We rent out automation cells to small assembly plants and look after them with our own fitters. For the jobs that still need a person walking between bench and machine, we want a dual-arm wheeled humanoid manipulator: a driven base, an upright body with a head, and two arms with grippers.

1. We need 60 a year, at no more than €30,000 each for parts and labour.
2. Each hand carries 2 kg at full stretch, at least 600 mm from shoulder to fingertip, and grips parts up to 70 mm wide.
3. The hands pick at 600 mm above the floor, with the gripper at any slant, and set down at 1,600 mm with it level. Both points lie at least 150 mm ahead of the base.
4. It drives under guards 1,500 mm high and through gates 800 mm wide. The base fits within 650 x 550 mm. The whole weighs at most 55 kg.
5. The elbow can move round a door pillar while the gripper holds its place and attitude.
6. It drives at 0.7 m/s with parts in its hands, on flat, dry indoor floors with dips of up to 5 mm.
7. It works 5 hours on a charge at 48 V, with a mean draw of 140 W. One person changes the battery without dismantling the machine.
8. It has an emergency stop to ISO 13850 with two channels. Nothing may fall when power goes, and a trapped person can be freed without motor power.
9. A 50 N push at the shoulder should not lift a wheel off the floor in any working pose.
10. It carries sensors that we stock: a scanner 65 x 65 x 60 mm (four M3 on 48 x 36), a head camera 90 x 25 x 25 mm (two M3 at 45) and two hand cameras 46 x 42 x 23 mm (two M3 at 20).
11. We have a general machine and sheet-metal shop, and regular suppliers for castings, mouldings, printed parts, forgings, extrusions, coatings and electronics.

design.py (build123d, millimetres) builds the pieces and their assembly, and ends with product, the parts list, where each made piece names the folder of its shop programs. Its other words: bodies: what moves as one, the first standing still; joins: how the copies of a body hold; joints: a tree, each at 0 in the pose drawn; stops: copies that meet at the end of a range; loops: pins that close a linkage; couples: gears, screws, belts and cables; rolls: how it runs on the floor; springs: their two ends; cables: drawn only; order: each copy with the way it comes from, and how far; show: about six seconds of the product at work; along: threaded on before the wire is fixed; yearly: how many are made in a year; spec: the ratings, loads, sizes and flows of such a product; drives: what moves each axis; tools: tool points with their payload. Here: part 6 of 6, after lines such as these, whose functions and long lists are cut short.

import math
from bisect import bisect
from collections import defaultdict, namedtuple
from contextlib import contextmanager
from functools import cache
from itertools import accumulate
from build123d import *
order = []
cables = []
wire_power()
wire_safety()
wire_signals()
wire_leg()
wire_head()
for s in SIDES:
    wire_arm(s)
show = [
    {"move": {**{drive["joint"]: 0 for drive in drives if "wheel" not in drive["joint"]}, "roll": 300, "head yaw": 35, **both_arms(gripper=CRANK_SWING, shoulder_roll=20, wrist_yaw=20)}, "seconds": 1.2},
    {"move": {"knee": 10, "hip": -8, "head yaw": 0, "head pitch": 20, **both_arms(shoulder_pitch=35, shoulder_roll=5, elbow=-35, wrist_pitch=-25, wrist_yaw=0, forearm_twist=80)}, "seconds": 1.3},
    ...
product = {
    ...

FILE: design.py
    # Rails
    #   48 V battery, 87.5 A with every drive at its peak: the pack (90 A peak, 60 A fuse) by its dock and two 5 mm wires of 6 mm2 with an XT90 plug to the power board.
    #     The capped charge socket feeds it with 54.6 V, 5 A through a 7.5 A fuse and a blocking diode, so its contacts are dead.
    #   48 V logic, 5 A fuse: through the main switch to the converter (3.5 mm leads) and to the safety relay (3 mm).
    #   48 V drives, 84.5 A peak: through two contactors in series (6 mm2). Branches, on Mega-Fit plugs: wheels 14 A (15 A fuse), leg and waist 23 A, left 23.5 A and right 24 A (25 A fuse each); the regeneration clamp (15 A fuse, 4 mm).
    #   48 V brake release, 3 A fuse, straight from the battery or the charger: through three hold-down buttons (wheels, leg and waist, arms with grippers and head pitch; 2.5 mm leads) and the release core of each drive lead to the drivers'
    #     release inputs. It lifts brakes and powers no motor; a driver without supply shorts its windings, so that a freed leg or arm sinks slowly.
    #   12 V, 12 A: the converter feeds computer, lidar and fans (7.5 A fuse), and by a 2.5 mm lead up the leg the USB hub (3 A fuse; 0.8 A with its three cameras). 5 V, 3 A: the computer's USB ports.
    # Stop, two channels: each contact of the stop button has its own pair of cores (4 mm lead) to the safety relay, which finds a short between them. The relay's instant contact (3 mm lead) has the computer
    #   ramp all drives down; 0.8 s later, whatever the computer does, its delayed contacts drop both contactors (a 3 mm lead each, coil and mirror contact), and the spring-applied brakes of wheels, leg, waist,
    #   arms, grippers and head pitch close. Either contactor cuts the rail alone. Only the start button (3 mm) brings it back, and only if both mirror contacts have closed. The main switch or a loss of supply drops both at once.
    # Loads; each drive lead holds a CAN pair and a release core of 0.25 mm2 (5 A) and two thin-wall ETFE cores: 5 mm 1.5 mm2 (25 A), 4 mm 1.3 mm2 (22 A), 3.5 mm 0.75 mm2 (15 A), 3 mm 0.5 mm2 (11 A). None is rated under its fuse.
    #   Hub motors with their brakes, Hall sensors and encoders: wheel driver, 7 A each, by a 5 mm lead out of each axle; CAN 1.
    #   Ankle, knee and hip, 6 A each: motor with its thermistor (18 A phase peak, 4 mm lead), brake (two 1.4 mm wires) and two encoders on the servo driver in its drum; a 5 mm lead from drum to drum,
    #     and on to the waist actuator, 5 A; CAN 2.
    #   Arms, each actuator with its own driver, brake and encoders: a 5 mm trunk to each chest board, which feeds shoulder pitch (5 A, 7.5 A fuse, 3.5 mm), a head drive (yaw 0.5 A on the left, pitch 1 A on the right, 2 A fuse, 3 mm) and the chain
    #     from socket to socket (20 A fuse, 4 mm throughout): 18 A to shoulder roll, 13, 10 and 7 A to arm twist, elbow and forearm twist, 5, 3 and 1 A to wrist pitch, wrist yaw and gripper; CAN 3 left, CAN 4 right.
    #   One 5 mm lead brings the four CAN pairs from the CAN interface to the power board. At the boards a lead's thin cores have their own plug beside the power plug, and the lead is drawn to the power plug
    #   Each CAN bus ends in 120 ohm at the interface and at its last drive: the termination is switched on in the wheel driver, the waist actuator and each gripper's actuator, and off in the shoulders' and the head's actuators.
    #   Three cameras: 3.5 mm USB leads to the USB hub, 5 mm USB trunk to the computer. Lidar: 4.5 mm Ethernet and 12 V lead. Inertial sensor and CAN interface: USB. Fans: two 1.4 mm wires each from the converter.
    #   The USB leads are threaded first, with their plugs, through the closed leg joints by way of their service windows; the drive leads' crimped contacts go into their housings after threading.
    "cables": cables,
    "order": order,
    "show": show,
    "spec": {"grams": 41900, "volts": 48, "watts": 140, "run_hours": 5},
}
